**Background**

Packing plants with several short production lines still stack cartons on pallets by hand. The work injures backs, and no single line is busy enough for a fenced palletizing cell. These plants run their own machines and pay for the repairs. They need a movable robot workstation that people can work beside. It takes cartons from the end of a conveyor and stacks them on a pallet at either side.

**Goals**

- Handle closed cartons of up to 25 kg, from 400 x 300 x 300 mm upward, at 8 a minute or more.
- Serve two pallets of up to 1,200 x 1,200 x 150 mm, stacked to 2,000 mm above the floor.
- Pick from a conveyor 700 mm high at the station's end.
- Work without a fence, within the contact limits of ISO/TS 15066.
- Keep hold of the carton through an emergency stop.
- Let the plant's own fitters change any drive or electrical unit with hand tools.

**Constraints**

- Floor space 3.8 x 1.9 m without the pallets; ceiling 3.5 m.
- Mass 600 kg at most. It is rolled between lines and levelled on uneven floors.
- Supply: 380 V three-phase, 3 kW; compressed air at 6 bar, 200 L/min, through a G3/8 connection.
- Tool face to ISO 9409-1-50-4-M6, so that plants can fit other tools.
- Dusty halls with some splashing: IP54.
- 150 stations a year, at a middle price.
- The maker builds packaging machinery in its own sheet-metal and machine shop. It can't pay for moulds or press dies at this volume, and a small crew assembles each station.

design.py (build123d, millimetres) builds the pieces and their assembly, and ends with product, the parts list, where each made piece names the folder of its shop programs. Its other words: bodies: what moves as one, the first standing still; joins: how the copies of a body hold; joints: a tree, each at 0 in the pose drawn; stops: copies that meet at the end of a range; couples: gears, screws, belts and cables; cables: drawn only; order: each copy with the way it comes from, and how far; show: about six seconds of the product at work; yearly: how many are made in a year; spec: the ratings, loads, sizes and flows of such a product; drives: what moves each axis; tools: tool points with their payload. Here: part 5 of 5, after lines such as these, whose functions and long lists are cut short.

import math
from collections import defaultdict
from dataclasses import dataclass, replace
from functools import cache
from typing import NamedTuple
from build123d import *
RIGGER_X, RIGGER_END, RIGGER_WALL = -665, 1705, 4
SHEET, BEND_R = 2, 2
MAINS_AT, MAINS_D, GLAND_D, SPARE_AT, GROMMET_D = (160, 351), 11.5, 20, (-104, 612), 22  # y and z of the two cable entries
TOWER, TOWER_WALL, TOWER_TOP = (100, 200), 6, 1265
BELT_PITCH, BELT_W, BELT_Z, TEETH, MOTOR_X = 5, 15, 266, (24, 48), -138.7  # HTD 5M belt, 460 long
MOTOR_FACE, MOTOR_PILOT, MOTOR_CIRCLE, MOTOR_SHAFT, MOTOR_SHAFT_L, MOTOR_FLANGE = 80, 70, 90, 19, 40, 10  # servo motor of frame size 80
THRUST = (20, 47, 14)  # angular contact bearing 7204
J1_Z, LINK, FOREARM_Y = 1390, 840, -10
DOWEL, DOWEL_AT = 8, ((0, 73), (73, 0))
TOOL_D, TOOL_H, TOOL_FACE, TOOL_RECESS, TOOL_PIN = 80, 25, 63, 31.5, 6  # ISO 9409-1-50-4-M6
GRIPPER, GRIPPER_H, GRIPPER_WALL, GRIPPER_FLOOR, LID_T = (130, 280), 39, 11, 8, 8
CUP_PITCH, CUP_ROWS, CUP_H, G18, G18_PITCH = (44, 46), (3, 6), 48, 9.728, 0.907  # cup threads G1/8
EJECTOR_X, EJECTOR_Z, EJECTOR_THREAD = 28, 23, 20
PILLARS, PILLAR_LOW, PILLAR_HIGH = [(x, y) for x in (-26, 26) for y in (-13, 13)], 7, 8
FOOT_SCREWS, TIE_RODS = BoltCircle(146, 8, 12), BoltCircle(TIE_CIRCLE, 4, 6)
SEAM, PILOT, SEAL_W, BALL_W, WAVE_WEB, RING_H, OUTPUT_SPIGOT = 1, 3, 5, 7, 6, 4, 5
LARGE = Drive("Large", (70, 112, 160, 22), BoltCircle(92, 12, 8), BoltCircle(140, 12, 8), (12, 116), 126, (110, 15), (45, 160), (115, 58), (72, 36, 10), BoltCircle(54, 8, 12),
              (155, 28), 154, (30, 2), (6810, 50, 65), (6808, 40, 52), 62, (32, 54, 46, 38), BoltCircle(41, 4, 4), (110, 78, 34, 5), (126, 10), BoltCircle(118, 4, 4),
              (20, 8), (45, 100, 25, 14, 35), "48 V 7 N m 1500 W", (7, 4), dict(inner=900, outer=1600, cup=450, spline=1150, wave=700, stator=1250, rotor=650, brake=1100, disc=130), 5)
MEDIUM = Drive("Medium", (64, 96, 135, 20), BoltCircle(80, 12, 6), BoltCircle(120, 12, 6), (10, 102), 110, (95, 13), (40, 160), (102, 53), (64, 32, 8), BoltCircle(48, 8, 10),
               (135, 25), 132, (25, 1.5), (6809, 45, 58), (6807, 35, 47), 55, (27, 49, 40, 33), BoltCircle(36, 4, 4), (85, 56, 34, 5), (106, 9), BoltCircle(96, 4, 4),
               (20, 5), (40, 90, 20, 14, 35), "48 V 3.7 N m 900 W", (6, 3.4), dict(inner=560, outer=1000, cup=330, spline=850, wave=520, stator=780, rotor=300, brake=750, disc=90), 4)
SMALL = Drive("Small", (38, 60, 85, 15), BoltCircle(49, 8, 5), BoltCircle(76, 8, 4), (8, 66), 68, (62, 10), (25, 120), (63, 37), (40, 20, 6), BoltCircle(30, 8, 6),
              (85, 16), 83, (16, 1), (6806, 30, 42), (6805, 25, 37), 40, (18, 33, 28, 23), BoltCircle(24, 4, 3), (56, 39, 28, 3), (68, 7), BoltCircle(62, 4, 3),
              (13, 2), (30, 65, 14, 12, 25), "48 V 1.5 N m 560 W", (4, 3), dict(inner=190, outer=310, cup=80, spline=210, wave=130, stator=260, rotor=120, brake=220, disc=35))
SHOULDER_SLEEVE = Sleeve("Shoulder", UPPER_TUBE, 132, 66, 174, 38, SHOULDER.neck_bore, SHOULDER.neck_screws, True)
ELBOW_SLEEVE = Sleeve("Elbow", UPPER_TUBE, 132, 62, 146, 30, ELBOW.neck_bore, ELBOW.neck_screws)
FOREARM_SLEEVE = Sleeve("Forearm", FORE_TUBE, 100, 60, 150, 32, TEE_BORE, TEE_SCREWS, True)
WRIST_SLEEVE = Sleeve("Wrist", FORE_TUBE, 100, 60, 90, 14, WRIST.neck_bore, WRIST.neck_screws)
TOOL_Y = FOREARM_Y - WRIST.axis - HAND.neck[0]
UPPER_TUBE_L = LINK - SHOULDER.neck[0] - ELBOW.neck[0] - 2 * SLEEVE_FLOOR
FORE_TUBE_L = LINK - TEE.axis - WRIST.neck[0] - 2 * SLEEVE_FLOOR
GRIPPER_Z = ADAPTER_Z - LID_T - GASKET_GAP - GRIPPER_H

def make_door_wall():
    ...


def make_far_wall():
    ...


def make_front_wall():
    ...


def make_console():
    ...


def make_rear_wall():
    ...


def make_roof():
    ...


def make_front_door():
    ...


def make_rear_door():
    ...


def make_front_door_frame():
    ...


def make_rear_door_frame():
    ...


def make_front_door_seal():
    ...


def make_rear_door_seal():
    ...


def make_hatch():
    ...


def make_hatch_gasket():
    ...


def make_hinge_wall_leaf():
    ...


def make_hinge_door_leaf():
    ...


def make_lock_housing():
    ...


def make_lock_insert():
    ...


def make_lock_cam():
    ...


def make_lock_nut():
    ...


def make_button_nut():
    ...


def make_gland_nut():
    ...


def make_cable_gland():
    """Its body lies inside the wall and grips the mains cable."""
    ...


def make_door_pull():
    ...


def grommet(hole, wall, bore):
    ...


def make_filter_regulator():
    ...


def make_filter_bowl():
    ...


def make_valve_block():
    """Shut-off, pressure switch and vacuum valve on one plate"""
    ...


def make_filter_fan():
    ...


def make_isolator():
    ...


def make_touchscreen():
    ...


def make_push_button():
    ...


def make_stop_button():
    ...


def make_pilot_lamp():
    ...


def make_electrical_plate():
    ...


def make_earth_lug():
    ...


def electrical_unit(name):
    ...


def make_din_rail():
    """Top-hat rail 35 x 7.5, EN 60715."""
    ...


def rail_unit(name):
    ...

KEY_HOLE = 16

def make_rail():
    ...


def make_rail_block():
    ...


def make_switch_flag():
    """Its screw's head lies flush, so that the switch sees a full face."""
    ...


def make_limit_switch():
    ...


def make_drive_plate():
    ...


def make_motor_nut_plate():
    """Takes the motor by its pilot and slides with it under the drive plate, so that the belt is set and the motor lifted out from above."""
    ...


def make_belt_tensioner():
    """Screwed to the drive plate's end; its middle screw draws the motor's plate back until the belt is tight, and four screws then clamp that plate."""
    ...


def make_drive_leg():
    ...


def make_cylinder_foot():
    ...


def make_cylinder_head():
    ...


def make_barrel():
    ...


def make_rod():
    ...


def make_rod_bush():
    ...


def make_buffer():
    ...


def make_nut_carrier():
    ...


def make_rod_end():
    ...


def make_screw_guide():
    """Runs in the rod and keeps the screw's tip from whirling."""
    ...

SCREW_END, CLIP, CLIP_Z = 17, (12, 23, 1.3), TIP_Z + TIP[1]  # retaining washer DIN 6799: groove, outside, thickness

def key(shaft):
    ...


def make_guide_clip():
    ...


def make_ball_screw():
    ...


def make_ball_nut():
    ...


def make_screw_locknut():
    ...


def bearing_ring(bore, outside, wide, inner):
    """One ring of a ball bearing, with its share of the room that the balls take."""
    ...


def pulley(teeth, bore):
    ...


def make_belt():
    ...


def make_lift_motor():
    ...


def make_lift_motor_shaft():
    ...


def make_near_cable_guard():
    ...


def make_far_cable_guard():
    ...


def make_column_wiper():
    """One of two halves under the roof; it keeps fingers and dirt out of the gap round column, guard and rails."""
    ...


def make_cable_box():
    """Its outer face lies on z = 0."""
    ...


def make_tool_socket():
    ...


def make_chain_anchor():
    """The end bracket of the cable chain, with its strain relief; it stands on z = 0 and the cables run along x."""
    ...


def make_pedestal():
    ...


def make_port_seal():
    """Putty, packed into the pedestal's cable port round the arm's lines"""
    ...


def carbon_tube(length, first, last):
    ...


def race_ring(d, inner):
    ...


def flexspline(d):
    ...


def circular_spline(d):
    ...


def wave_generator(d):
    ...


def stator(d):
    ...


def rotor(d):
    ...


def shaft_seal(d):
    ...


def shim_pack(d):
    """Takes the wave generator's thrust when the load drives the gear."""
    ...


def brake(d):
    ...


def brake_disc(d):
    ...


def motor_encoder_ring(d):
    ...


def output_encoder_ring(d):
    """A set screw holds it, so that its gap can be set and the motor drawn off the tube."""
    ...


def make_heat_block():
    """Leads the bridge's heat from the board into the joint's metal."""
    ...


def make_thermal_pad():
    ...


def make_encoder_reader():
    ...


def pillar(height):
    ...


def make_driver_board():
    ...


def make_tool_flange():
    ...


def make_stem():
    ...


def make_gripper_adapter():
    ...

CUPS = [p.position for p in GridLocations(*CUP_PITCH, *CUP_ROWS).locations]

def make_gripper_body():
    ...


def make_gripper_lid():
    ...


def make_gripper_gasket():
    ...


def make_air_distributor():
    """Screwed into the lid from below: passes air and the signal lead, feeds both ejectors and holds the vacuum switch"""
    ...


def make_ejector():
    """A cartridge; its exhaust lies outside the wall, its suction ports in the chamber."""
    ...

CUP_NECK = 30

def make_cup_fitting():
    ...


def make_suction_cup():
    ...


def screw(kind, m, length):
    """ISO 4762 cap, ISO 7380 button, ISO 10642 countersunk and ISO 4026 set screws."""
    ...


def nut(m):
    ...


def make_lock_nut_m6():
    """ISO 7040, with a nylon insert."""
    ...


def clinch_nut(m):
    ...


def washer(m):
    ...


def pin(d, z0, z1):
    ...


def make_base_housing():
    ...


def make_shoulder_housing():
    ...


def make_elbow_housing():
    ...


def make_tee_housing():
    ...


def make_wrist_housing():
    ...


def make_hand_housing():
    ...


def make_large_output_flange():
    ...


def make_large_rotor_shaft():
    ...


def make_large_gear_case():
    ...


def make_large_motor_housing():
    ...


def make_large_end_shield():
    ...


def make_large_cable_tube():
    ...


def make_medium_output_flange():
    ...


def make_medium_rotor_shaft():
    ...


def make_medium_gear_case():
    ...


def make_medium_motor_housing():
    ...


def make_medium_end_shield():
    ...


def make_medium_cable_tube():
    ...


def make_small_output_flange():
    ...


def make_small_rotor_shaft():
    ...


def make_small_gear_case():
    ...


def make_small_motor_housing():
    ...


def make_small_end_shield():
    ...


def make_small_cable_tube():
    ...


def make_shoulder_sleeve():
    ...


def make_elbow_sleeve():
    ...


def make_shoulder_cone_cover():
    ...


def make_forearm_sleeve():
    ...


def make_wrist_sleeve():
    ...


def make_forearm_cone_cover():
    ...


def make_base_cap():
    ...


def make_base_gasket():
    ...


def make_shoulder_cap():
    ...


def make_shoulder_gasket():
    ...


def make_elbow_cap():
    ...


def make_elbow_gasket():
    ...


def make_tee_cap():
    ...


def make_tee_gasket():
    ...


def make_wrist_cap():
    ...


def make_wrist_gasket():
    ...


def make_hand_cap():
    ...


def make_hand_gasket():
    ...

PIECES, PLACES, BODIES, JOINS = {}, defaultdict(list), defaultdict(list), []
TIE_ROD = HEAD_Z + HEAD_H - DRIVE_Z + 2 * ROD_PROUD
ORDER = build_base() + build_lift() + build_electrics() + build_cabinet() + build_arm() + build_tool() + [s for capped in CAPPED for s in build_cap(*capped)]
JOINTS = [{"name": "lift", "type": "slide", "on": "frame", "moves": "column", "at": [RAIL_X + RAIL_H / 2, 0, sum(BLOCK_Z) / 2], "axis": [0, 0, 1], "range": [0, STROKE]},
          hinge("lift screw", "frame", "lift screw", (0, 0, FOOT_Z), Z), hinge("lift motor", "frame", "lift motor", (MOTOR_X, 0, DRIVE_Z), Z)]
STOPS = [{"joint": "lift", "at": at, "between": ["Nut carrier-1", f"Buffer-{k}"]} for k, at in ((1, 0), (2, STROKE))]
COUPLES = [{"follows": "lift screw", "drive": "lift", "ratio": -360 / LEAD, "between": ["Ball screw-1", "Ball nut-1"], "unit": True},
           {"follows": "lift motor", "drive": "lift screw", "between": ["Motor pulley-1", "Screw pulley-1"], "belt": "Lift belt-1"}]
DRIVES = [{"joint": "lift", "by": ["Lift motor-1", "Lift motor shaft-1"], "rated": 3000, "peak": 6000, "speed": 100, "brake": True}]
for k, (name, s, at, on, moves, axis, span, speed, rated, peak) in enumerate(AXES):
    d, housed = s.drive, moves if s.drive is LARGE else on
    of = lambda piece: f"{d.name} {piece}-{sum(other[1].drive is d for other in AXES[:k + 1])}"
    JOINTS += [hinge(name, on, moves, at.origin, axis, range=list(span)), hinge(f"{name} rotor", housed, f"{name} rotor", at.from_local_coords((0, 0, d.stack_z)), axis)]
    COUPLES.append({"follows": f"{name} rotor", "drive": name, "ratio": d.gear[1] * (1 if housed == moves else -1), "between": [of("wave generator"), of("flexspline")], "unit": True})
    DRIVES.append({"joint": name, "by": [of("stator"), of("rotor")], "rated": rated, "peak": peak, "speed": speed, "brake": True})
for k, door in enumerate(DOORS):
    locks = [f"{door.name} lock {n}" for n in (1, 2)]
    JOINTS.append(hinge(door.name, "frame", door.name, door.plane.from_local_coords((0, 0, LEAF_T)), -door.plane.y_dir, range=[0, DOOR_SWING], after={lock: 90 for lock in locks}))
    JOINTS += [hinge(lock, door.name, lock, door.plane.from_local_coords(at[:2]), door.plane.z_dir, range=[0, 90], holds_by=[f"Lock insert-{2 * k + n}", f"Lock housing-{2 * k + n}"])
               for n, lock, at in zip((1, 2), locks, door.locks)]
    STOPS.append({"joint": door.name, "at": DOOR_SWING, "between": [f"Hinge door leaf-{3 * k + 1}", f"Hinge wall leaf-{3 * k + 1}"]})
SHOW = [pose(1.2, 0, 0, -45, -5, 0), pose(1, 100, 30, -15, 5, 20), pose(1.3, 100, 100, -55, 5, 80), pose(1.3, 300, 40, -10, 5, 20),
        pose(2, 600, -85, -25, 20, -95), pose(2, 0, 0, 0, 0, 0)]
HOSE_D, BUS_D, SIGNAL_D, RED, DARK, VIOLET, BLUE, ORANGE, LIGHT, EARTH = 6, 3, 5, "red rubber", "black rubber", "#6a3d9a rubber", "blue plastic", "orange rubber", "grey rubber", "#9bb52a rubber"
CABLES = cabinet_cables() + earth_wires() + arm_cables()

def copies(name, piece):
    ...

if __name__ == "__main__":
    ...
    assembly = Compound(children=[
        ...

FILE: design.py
        *copies("Switch flag", make_switch_flag()),  # Switch flag
        *copies("Near cable guard", make_near_cable_guard()),  # Near cable guard
        *copies("Far cable guard", make_far_cable_guard()),  # Far cable guard
        *copies("Cable box", make_cable_box()),  # Cable box
        *copies("Rail", make_rail()),  # Rail
        *copies("Rail block", make_rail_block()),  # Rail block
        *copies("Limit switch", make_limit_switch()),  # Limit switch
        *copies("Tower grommet", grommet(KEY_HOLE, TOWER_WALL, SIGNAL_D + 1)),  # Tower grommet
        *copies("Chain anchor", make_chain_anchor()),  # Chain anchor
        *copies("Drive plate", make_drive_plate()),  # Drive plate
        *copies("Motor nut plate", make_motor_nut_plate()),  # Motor nut plate
        *copies("Belt tensioner", make_belt_tensioner()),  # Belt tensioner
        *copies("Drive leg", make_drive_leg()),  # Drive leg
        *copies("Nut carrier", make_nut_carrier()),  # Nut carrier
        *copies("Rod", make_rod()),  # Rod
        *copies("Rod end", make_rod_end()),  # Rod end
        *copies("Cylinder foot", make_cylinder_foot()),  # Cylinder foot
        *copies("Cylinder head", make_cylinder_head()),  # Cylinder head
        *copies("Barrel", make_barrel()),  # Barrel
        *copies("Screw guide", make_screw_guide()),  # Screw guide
        *copies("Ball screw", make_ball_screw()),  # Ball screw
        *copies("Ball nut", make_ball_nut()),  # Ball nut
        *copies("Screw locknut", make_screw_locknut()),  # Screw locknut
        *copies("Buffer", make_buffer()),  # Buffer
        *copies("Rod bush", make_rod_bush()),  # Rod bush
        *copies("Lift motor", make_lift_motor()),  # Lift motor
        *copies("Lift motor shaft", make_lift_motor_shaft()),  # Lift motor shaft
        *copies("Lift belt", make_belt()),  # Lift belt
        *copies("Motor pulley", pulley(TEETH[0], MOTOR_SHAFT)),  # Motor pulley
        *copies("Motor pulley key", key(MOTOR_SHAFT)),  # Motor pulley key
        *copies("Screw pulley", pulley(TEETH[1], SCREW_END)),  # Screw pulley
        *copies("Screw pulley key", key(SCREW_END)),  # Screw pulley key
        *copies("Thrust bearing inner ring", bearing_ring(*THRUST, True)),  # Thrust bearing inner ring
        *copies("Thrust bearing outer ring", bearing_ring(*THRUST, False)),  # Thrust bearing outer ring
        *copies("Electrical plate", make_electrical_plate()),  # Electrical plate
        *copies("Arm supply", electrical_unit("Arm supply")),  # Arm supply
        *copies("Lift drive", electrical_unit("Lift drive")),  # Lift drive
        *copies("Controller", electrical_unit("Controller")),  # Controller
        *copies("Brake chopper", electrical_unit("Brake chopper")),  # Brake chopper
        *copies("Terminal row", rail_unit("Terminal row")),  # Terminal row
        *copies("Breaker", rail_unit("Breaker")),  # Breaker
        *copies("Arm breaker", rail_unit("Arm breaker")),  # Arm breaker
        *copies("Contactor", rail_unit("Contactor")),  # Contactor
        *copies("Safety relay", rail_unit("Safety relay")),  # Safety relay
        *copies("Control supply", rail_unit("Control supply")),  # Control supply
        *copies("Earth lug", make_earth_lug()),  # Earth lug
        *copies("DIN rail", make_din_rail()),  # DIN rail
        *copies("Door wall", make_door_wall()),  # Door wall
        *copies("Far wall", make_far_wall()),  # Far wall
        *copies("Front wall", make_front_wall()),  # Front wall
        *copies("Rear wall", make_rear_wall()),  # Rear wall
        *copies("Console", make_console()),  # Console
        *copies("Roof", make_roof()),  # Roof
        *copies("Front door", make_front_door()),  # Front door
        *copies("Rear door", make_rear_door()),  # Rear door
        *copies("Front door frame", make_front_door_frame()),  # Front door frame
        *copies("Rear door frame", make_rear_door_frame()),  # Rear door frame
        *copies("Hatch", make_hatch()),  # Hatch
        *copies("Hatch gasket", make_hatch_gasket()),  # Hatch gasket
        *copies("Column wiper", make_column_wiper()),  # Column wiper
        *copies("Front door seal", make_front_door_seal()),  # Front door seal
        *copies("Rear door seal", make_rear_door_seal()),  # Rear door seal
        *copies("Hinge wall leaf", make_hinge_wall_leaf()),  # Hinge wall leaf
        *copies("Hinge door leaf", make_hinge_door_leaf()),  # Hinge door leaf
        *copies("Lock housing", make_lock_housing()),  # Lock housing
        *copies("Lock insert", make_lock_insert()),  # Lock insert
        *copies("Lock cam", make_lock_cam()),  # Lock cam
        *copies("Lock nut", make_lock_nut()),  # Lock nut
        *copies("Button nut", make_button_nut()),  # Button nut
        *copies("Door pull", make_door_pull()),  # Door pull
        *copies("Grommet", grommet(GROMMET_D, SHEET, 0)),  # Grommet
        *copies("Cable gland", make_cable_gland()),  # Cable gland
        *copies("Gland nut", make_gland_nut()),  # Gland nut
        *copies("Filter regulator", make_filter_regulator()),  # Filter regulator
        *copies("Filter bowl", make_filter_bowl()),  # Filter bowl
        *copies("Valve block", make_valve_block()),  # Valve block
        *copies("Filter fan", make_filter_fan()),  # Filter fan
        *copies("Isolator", make_isolator()),  # Isolator
        *copies("Touchscreen", make_touchscreen()),  # Touchscreen
        *copies("Halt button", make_push_button()),  # Halt button
        *copies("Start button", make_push_button()),  # Start button
        *copies("Reset button", make_push_button()),  # Reset button
        *copies("Stop button", make_stop_button()),  # Stop button
        *copies("Pilot lamp", make_pilot_lamp()),  # Pilot lamp
        *copies("Tool socket", make_tool_socket()),  # Tool socket
        *copies("Pedestal", make_pedestal()),  # Pedestal
        *copies("Port seal", make_port_seal()),  # Port seal
        *copies("Base housing", make_base_housing()),  # Base housing
        *copies("Shoulder housing", make_shoulder_housing()),  # Shoulder housing
        *copies("Elbow housing", make_elbow_housing()),  # Elbow housing
        *copies("Tee housing", make_tee_housing()),  # Tee housing
        *copies("Wrist housing", make_wrist_housing()),  # Wrist housing
        *copies("Hand housing", make_hand_housing()),  # Hand housing
        *copies("Tool flange", make_tool_flange()),  # Tool flange
        *copies("Heat block", make_heat_block()),  # Heat block
        *copies("Thermal pad", make_thermal_pad()),  # Thermal pad
        *copies("Driver board", make_driver_board()),  # Driver board
        *copies("Upper arm tube", carbon_tube(UPPER_TUBE_L, SHOULDER_SLEEVE, ELBOW_SLEEVE)),  # Upper arm tube
        *copies("Forearm tube", carbon_tube(FORE_TUBE_L, FOREARM_SLEEVE, WRIST_SLEEVE)),  # Forearm tube
        *copies("Encoder reader", make_encoder_reader()),  # Encoder reader
        *copies("Low pillar", pillar(PILLAR_LOW)),  # Low pillar
        *copies("High pillar", pillar(PILLAR_HIGH)),  # High pillar
        *copies("Large output flange", make_large_output_flange()),  # Large output flange
        *copies("Large rotor shaft", make_large_rotor_shaft()),  # Large rotor shaft
        *copies("Large gear case", make_large_gear_case()),  # Large gear case
        *copies("Large motor housing", make_large_motor_housing()),  # Large motor housing
        *copies("Large end shield", make_large_end_shield()),  # Large end shield
        *copies("Large cable tube", make_large_cable_tube()),  # Large cable tube
        *copies("Large bearing inner ring", race_ring(LARGE, True)),  # Large bearing inner ring
        *copies("Large bearing outer ring", race_ring(LARGE, False)),  # Large bearing outer ring
        *copies("Large flexspline", flexspline(LARGE)),  # Large flexspline
        *copies("Large circular spline", circular_spline(LARGE)),  # Large circular spline
        *copies("Large wave generator", wave_generator(LARGE)),  # Large wave generator
        *copies("Large stator", stator(LARGE)),  # Large stator
        *copies("Large rotor", rotor(LARGE)),  # Large rotor
        *copies("Large brake", brake(LARGE)),  # Large brake
        *copies("Large brake disc", brake_disc(LARGE)),  # Large brake disc
        *copies("Large shaft seal", shaft_seal(LARGE)),  # Large shaft seal
        *copies("Large shim pack", shim_pack(LARGE)),  # Large shim pack
        *copies("Large motor encoder ring", motor_encoder_ring(LARGE)),  # Large motor encoder ring
        *copies("Large output encoder ring", output_encoder_ring(LARGE)),  # Large output encoder ring
        *copies("Medium output flange", make_medium_output_flange()),  # Medium output flange
        *copies("Medium rotor shaft", make_medium_rotor_shaft()),  # Medium rotor shaft
        *copies("Medium gear case", make_medium_gear_case()),  # Medium gear case
        *copies("Medium motor housing", make_medium_motor_housing()),  # Medium motor housing
        *copies("Medium end shield", make_medium_end_shield()),  # Medium end shield
        *copies("Medium cable tube", make_medium_cable_tube()),  # Medium cable tube
        *copies("Medium bearing inner ring", race_ring(MEDIUM, True)),  # Medium bearing inner ring
        *copies("Medium bearing outer ring", race_ring(MEDIUM, False)),  # Medium bearing outer ring
        *copies("Medium flexspline", flexspline(MEDIUM)),  # Medium flexspline
        *copies("Medium circular spline", circular_spline(MEDIUM)),  # Medium circular spline
        *copies("Medium wave generator", wave_generator(MEDIUM)),  # Medium wave generator
        *copies("Medium stator", stator(MEDIUM)),  # Medium stator
        *copies("Medium rotor", rotor(MEDIUM)),  # Medium rotor
        *copies("Medium brake", brake(MEDIUM)),  # Medium brake
        *copies("Medium brake disc", brake_disc(MEDIUM)),  # Medium brake disc
        *copies("Medium shaft seal", shaft_seal(MEDIUM)),  # Medium shaft seal
        *copies("Medium shim pack", shim_pack(MEDIUM)),  # Medium shim pack
        *copies("Medium motor encoder ring", motor_encoder_ring(MEDIUM)),  # Medium motor encoder ring
        *copies("Medium output encoder ring", output_encoder_ring(MEDIUM)),  # Medium output encoder ring
        *copies("Small output flange", make_small_output_flange()),  # Small output flange
        *copies("Small rotor shaft", make_small_rotor_shaft()),  # Small rotor shaft
        *copies("Small gear case", make_small_gear_case()),  # Small gear case
        *copies("Small motor housing", make_small_motor_housing()),  # Small motor housing
        *copies("Small end shield", make_small_end_shield()),  # Small end shield
        *copies("Small cable tube", make_small_cable_tube()),  # Small cable tube
        *copies("Small bearing inner ring", race_ring(SMALL, True)),  # Small bearing inner ring
        *copies("Small bearing outer ring", race_ring(SMALL, False)),  # Small bearing outer ring
        *copies("Small flexspline", flexspline(SMALL)),  # Small flexspline
        *copies("Small circular spline", circular_spline(SMALL)),  # Small circular spline
        *copies("Small wave generator", wave_generator(SMALL)),  # Small wave generator
        *copies("Small stator", stator(SMALL)),  # Small stator
        *copies("Small rotor", rotor(SMALL)),  # Small rotor
        *copies("Small brake", brake(SMALL)),  # Small brake
        *copies("Small brake disc", brake_disc(SMALL)),  # Small brake disc
        *copies("Small shaft seal", shaft_seal(SMALL)),  # Small shaft seal
        *copies("Small shim pack", shim_pack(SMALL)),  # Small shim pack
        *copies("Small motor encoder ring", motor_encoder_ring(SMALL)),  # Small motor encoder ring
        *copies("Small output encoder ring", output_encoder_ring(SMALL)),  # Small output encoder ring
        *copies("Bearing 6810 inner ring", bearing_ring(*LARGE.front[1:], BALL_W, True)),  # Bearing 6810 inner ring
        *copies("Bearing 6810 outer ring", bearing_ring(*LARGE.front[1:], BALL_W, False)),  # Bearing 6810 outer ring
        *copies("Bearing 6808 inner ring", bearing_ring(*LARGE.rear[1:], BALL_W, True)),  # Bearing 6808 inner ring

        *copies("Bearing 6808 outer ring", bearing_ring(*LARGE.rear[1:], BALL_W, False)),  # Bearing 6808 outer ring
        *copies("Shoulder sleeve", make_shoulder_sleeve()),  # Shoulder sleeve
        *copies("Elbow sleeve", make_elbow_sleeve()),  # Elbow sleeve
        *copies("Shoulder cone cover", make_shoulder_cone_cover()),  # Shoulder cone cover
        *copies("Bearing 6809 inner ring", bearing_ring(*MEDIUM.front[1:], BALL_W, True)),  # Bearing 6809 inner ring
        *copies("Bearing 6809 outer ring", bearing_ring(*MEDIUM.front[1:], BALL_W, False)),  # Bearing 6809 outer ring
        *copies("Bearing 6807 inner ring", bearing_ring(*MEDIUM.rear[1:], BALL_W, True)),  # Bearing 6807 inner ring
        *copies("Bearing 6807 outer ring", bearing_ring(*MEDIUM.rear[1:], BALL_W, False)),  # Bearing 6807 outer ring
        *copies("Forearm sleeve", make_forearm_sleeve()),  # Forearm sleeve
        *copies("Wrist sleeve", make_wrist_sleeve()),  # Wrist sleeve
        *copies("Forearm cone cover", make_forearm_cone_cover()),  # Forearm cone cover
        *copies("Bearing 6806 inner ring", bearing_ring(*SMALL.front[1:], BALL_W, True)),  # Bearing 6806 inner ring
        *copies("Bearing 6806 outer ring", bearing_ring(*SMALL.front[1:], BALL_W, False)),  # Bearing 6806 outer ring
        *copies("Bearing 6805 inner ring", bearing_ring(*SMALL.rear[1:], BALL_W, True)),  # Bearing 6805 inner ring
        *copies("Bearing 6805 outer ring", bearing_ring(*SMALL.rear[1:], BALL_W, False)),  # Bearing 6805 outer ring
        *copies("Stem", make_stem()),  # Stem
        *copies("Gripper adapter", make_gripper_adapter()),  # Gripper adapter
        *copies("Gripper body", make_gripper_body()),  # Gripper body
        *copies("Gripper lid", make_gripper_lid()),  # Gripper lid
        *copies("Gripper gasket", make_gripper_gasket()),  # Gripper gasket
        *copies("Air distributor", make_air_distributor()),  # Air distributor
        *copies("Ejector", make_ejector()),  # Ejector
        *copies("Cup fitting", make_cup_fitting()),  # Cup fitting
        *copies("Suction cup", make_suction_cup()),  # Suction cup
        *copies("Base cap", make_base_cap()),  # Base cap
        *copies("Base gasket", make_base_gasket()),  # Base gasket
        *copies("Shoulder cap", make_shoulder_cap()),  # Shoulder cap
        *copies("Shoulder gasket", make_shoulder_gasket()),  # Shoulder gasket
        *copies("Elbow cap", make_elbow_cap()),  # Elbow cap
        *copies("Elbow gasket", make_elbow_gasket()),  # Elbow gasket
        *copies("Tee cap", make_tee_cap()),  # Tee cap
        *copies("Tee gasket", make_tee_gasket()),  # Tee gasket
        *copies("Wrist cap", make_wrist_cap()),  # Wrist cap
        *copies("Wrist gasket", make_wrist_gasket()),  # Wrist gasket
        *copies("Hand cap", make_hand_cap()),  # Hand cap
        *copies("Hand gasket", make_hand_gasket()),  # Hand gasket
        *copies("Button screw M3x10 with thread lock", screw("ISO7380", 3, 10)),  # Button screw M3x10 with thread lock
        *copies("Button screw M4x8 with thread lock", screw("ISO7380", 4, 8)),  # Button screw M4x8 with thread lock
        *copies("Button screw M4x10 with thread lock", screw("ISO7380", 4, 10)),  # Button screw M4x10 with thread lock
        *copies("Button screw M5x8 with thread lock", screw("ISO7380", 5, 8)),  # Button screw M5x8 with thread lock
        *copies("Button screw M5x10 with thread lock", screw("ISO7380", 5, 10)),  # Button screw M5x10 with thread lock
        *copies("Cap screw M3x6 with thread lock", screw("ISO4762", 3, 6)),  # Cap screw M3x6 with thread lock
        *copies("Cap screw M3x12 with thread lock", screw("ISO4762", 3, 12)),  # Cap screw M3x12 with thread lock
        *copies("Cap screw M3x16 with thread lock", screw("ISO4762", 3, 16)),  # Cap screw M3x16 with thread lock
        *copies("Cap screw M3x20 with thread lock", screw("ISO4762", 3, 20)),  # Cap screw M3x20 with thread lock
        *copies("Cap screw M3x25", screw("ISO4762", 3, 25)),  # Cap screw M3x25
        *copies("Cap screw M3x25 with thread lock", screw("ISO4762", 3, 25)),  # Cap screw M3x25 with thread lock
        *copies("Cap screw M3x45 with thread lock", screw("ISO4762", 3, 45)),  # Cap screw M3x45 with thread lock
        *copies("Cap screw M3x65 with thread lock", screw("ISO4762", 3, 65)),  # Cap screw M3x65 with thread lock
        *copies("Cap screw M4x8 with thread lock", screw("ISO4762", 4, 8)),  # Cap screw M4x8 with thread lock
        *copies("Cap screw M4x14 with thread lock", screw("ISO4762", 4, 14)),  # Cap screw M4x14 with thread lock
        *copies("Cap screw M4x16 with thread lock", screw("ISO4762", 4, 16)),  # Cap screw M4x16 with thread lock
        *copies("Cap screw M4x35", screw("ISO4762", 4, 35)),  # Cap screw M4x35
        *copies("Cap screw M4x65", screw("ISO4762", 4, 65)),  # Cap screw M4x65
        *copies("Cap screw M5x20", screw("ISO4762", 5, 20)),  # Cap screw M5x20
        *copies("Cap screw M5x20 with thread lock", screw("ISO4762", 5, 20)),  # Cap screw M5x20 with thread lock
        *copies("Cap screw M5x25 with thread lock", screw("ISO4762", 5, 25)),  # Cap screw M5x25 with thread lock
        *copies("Cap screw M5x30", screw("ISO4762", 5, 30)),  # Cap screw M5x30
        *copies("Cap screw M6x12 with thread lock", screw("ISO4762", 6, 12)),  # Cap screw M6x12 with thread lock
        *copies("Cap screw M6x14 with thread lock", screw("ISO4762", 6, 14)),  # Cap screw M6x14 with thread lock
        *copies("Cap screw M6x16", screw("ISO4762", 6, 16)),  # Cap screw M6x16
        *copies("Cap screw M6x20", screw("ISO4762", 6, 20)),  # Cap screw M6x20
        *copies("Cap screw M6x20 with thread lock", screw("ISO4762", 6, 20)),  # Cap screw M6x20 with thread lock
        *copies("Cap screw M6x25", screw("ISO4762", 6, 25)),  # Cap screw M6x25
        *copies("Cap screw M6x40", screw("ISO4762", 6, 40)),  # Cap screw M6x40
        *copies("Cap screw M6x45 with thread lock", screw("ISO4762", 6, 45)),  # Cap screw M6x45 with thread lock
        *copies("Cap screw M6x90", screw("ISO4762", 6, 90)),  # Cap screw M6x90
        *copies("Cap screw M8x16 with thread lock", screw("ISO4762", 8, 16)),  # Cap screw M8x16 with thread lock
        *copies("Cap screw M8x25", screw("ISO4762", 8, 25)),  # Cap screw M8x25
        *copies("Cap screw M8x30", screw("ISO4762", 8, 30)),  # Cap screw M8x30
        *copies("Cap screw M8x45", screw("ISO4762", 8, 45)),  # Cap screw M8x45
        *copies("Cap screw M8x100", screw("ISO4762", 8, 100)),  # Cap screw M8x100
        *copies("Cap screw M10x20 with thread lock", screw("ISO4762", 10, 20)),  # Cap screw M10x20 with thread lock
        *copies("Cap screw M10x25", screw("ISO4762", 10, 25)),  # Cap screw M10x25
        *copies("Cap screw M10x75", screw("ISO4762", 10, 75)),  # Cap screw M10x75
        *copies("Cap screw M12x25 with thread lock", screw("ISO4762", 12, 25)),  # Cap screw M12x25 with thread lock
        *copies("Cap screw M12x40", screw("ISO4762", 12, 40)),  # Cap screw M12x40
        *copies("Clinch nut M4", clinch_nut(4)),  # Clinch nut M4
        *copies("Clinch nut M5", clinch_nut(5)),  # Clinch nut M5
        *copies("Clinch nut M6", clinch_nut(6)),  # Clinch nut M6
        *copies("Countersunk screw M4x10 with thread lock", screw("ISO10642", 4, 10)),  # Countersunk screw M4x10 with thread lock
        *copies("Countersunk screw M4x16 with thread lock", screw("ISO10642", 4, 16)),  # Countersunk screw M4x16 with thread lock
        *copies("Countersunk screw M12x30 with thread lock", screw("ISO10642", 12, 30)),  # Countersunk screw M12x30 with thread lock
        *copies("Countersunk screw M12x150 with thread lock", screw("ISO10642", 12, 150)),  # Countersunk screw M12x150 with thread lock
        *copies("Earth stud", pin(6, 0, 16)),  # Earth stud
        *copies("Guide clip", make_guide_clip()),  # Guide clip
        *copies("Lock nut M6", make_lock_nut_m6()),  # Lock nut M6
        *copies("Nut M4", nut(4)),  # Nut M4
        *copies("Nut M6", nut(6)),  # Nut M6
        *copies("Nut M20", nut(20)),  # Nut M20
        *copies("Seat dowel", pin(DOWEL, 0, 20)),  # Seat dowel
        *copies("Set screw M2x8 with thread lock", screw("ISO4026", 2, 8)),  # Set screw M2x8 with thread lock
        *copies("Set screw M5x6 with thread lock", screw("ISO4026", 5, 6)),  # Set screw M5x6 with thread lock
        *copies("Set screw M6x12 with thread lock", screw("ISO4026", 6, 12)),  # Set screw M6x12 with thread lock
        *copies("Tie rod", pin(TIE_RODS.m, -TIE_ROD, 0)),  # Tie rod
        *copies("Tool dowel", pin(TOOL_PIN, 0, 14)),  # Tool dowel
        *copies("Washer M6", washer(6)),  # Washer M6
        *copies("Washer M8", washer(8)),  # Washer M8
        *copies("Washer M10", washer(10)),  # Washer M10
    ])

product = {
    "name": "Collaborative palletizing robot workstation",
    "yearly": 150,
    "pieces": PIECES,
    "bodies": dict(BODIES),
    "joins": JOINS,
    "joints": JOINTS,
    "stops": STOPS,
    "couples": COUPLES,
    "drives": DRIVES,
    "tools": [{"on": "Gripper body-1", "at": [-LINK, TOOL_Y, GRIPPER_Z - CUP_H], "payload_kg": 25}],
    # Rails. 380 V, 16 A: site feed of five cores through the gland, isolator, terminal row and breaker. Earth: from the terminal row to studs on plate, deck, shell and column, and straps to the doors.
    #   48 V, 62 A: arm supply, behind both contactors, with the brake chopper across it, then a 40 A breaker; red and black wires from board to board, 6 mm2 to the shoulder, 4 to the elbow, then 2.5.
    #   230 V, 4 A: one phase behind both contactors, with neutral and earth from the terminal row, to the lift drive. 24 V, 10 A: control supply, ahead of them. 12 V, 1 A and 3.3 V, 0.3 A: made on each driver board.
    # Motors. Base and shoulder (35 A), elbow (21 A), wrist and tool (14 A): the bridge on the joint's own board, orange lead. Lift (4 A, 15 at peak): lift drive, orange cable.
    # Brakes. Five joints, 48 V 0.2 A: the switch on their board, black lead. Lift: the drive's brake output, in its motor cable. All shut without power.
    # Encoders. Motor and output ring of each joint: read head to its board by SPI, grey lead; the boards to the controller by CAN, violet. Lift: grey cable to its drive.
    # Sensors. Two limit switches, the pressure switch and the panel socket (pallet and carton sensors): controller inputs, grey. Vacuum switch: input of the tool joint's board, through the stem.
    # Stop button: two channels, yellow cable, to the safety relay. At once it has the controller slow all drives; 0.7 s later it drops two contactors in series, and the lift drive's torque. The valve latches, and the suction stays on.
    #   Each channel has its own contactor, grey lead; their mirror contacts lie in the relay's reset loop, so that one that has welded bars the next start.
    # Buttons, lamps, screen, valves and both fans: controller inputs and outputs at 24 V, grey. Air, 6 bar: regulator, valve block, blue hose through all five joints, distributor, two hoses, ejectors.
    "cables": CABLES,
    "order": ORDER,
    "show": SHOW,
    # The flow is the suction, from one cup through the chamber to an ejector's exhaust; its 0.6 bar lie below the air's pressure
    "spec": {"size": [None, 2 * RIGGER_END, None], "grams": 600000, "volts": 380, "watts": 3000, "ip": 54, "mates": [["Filter regulator-1", "G3/8"], ["Tool flange-1", "PCD 50"]],
             "flows": [{"of": "air", "bar": 0.6, "in": [CUPS[0].X - LINK, CUPS[0].Y + TOOL_Y, GRIPPER_Z - CUP_NECK], "out": [EJECTOR_X - LINK, TOOL_Y + GRIPPER[1] / 2 - GRIPPER_WALL, GRIPPER_Z + EJECTOR_Z], "bore": 4}]},
}
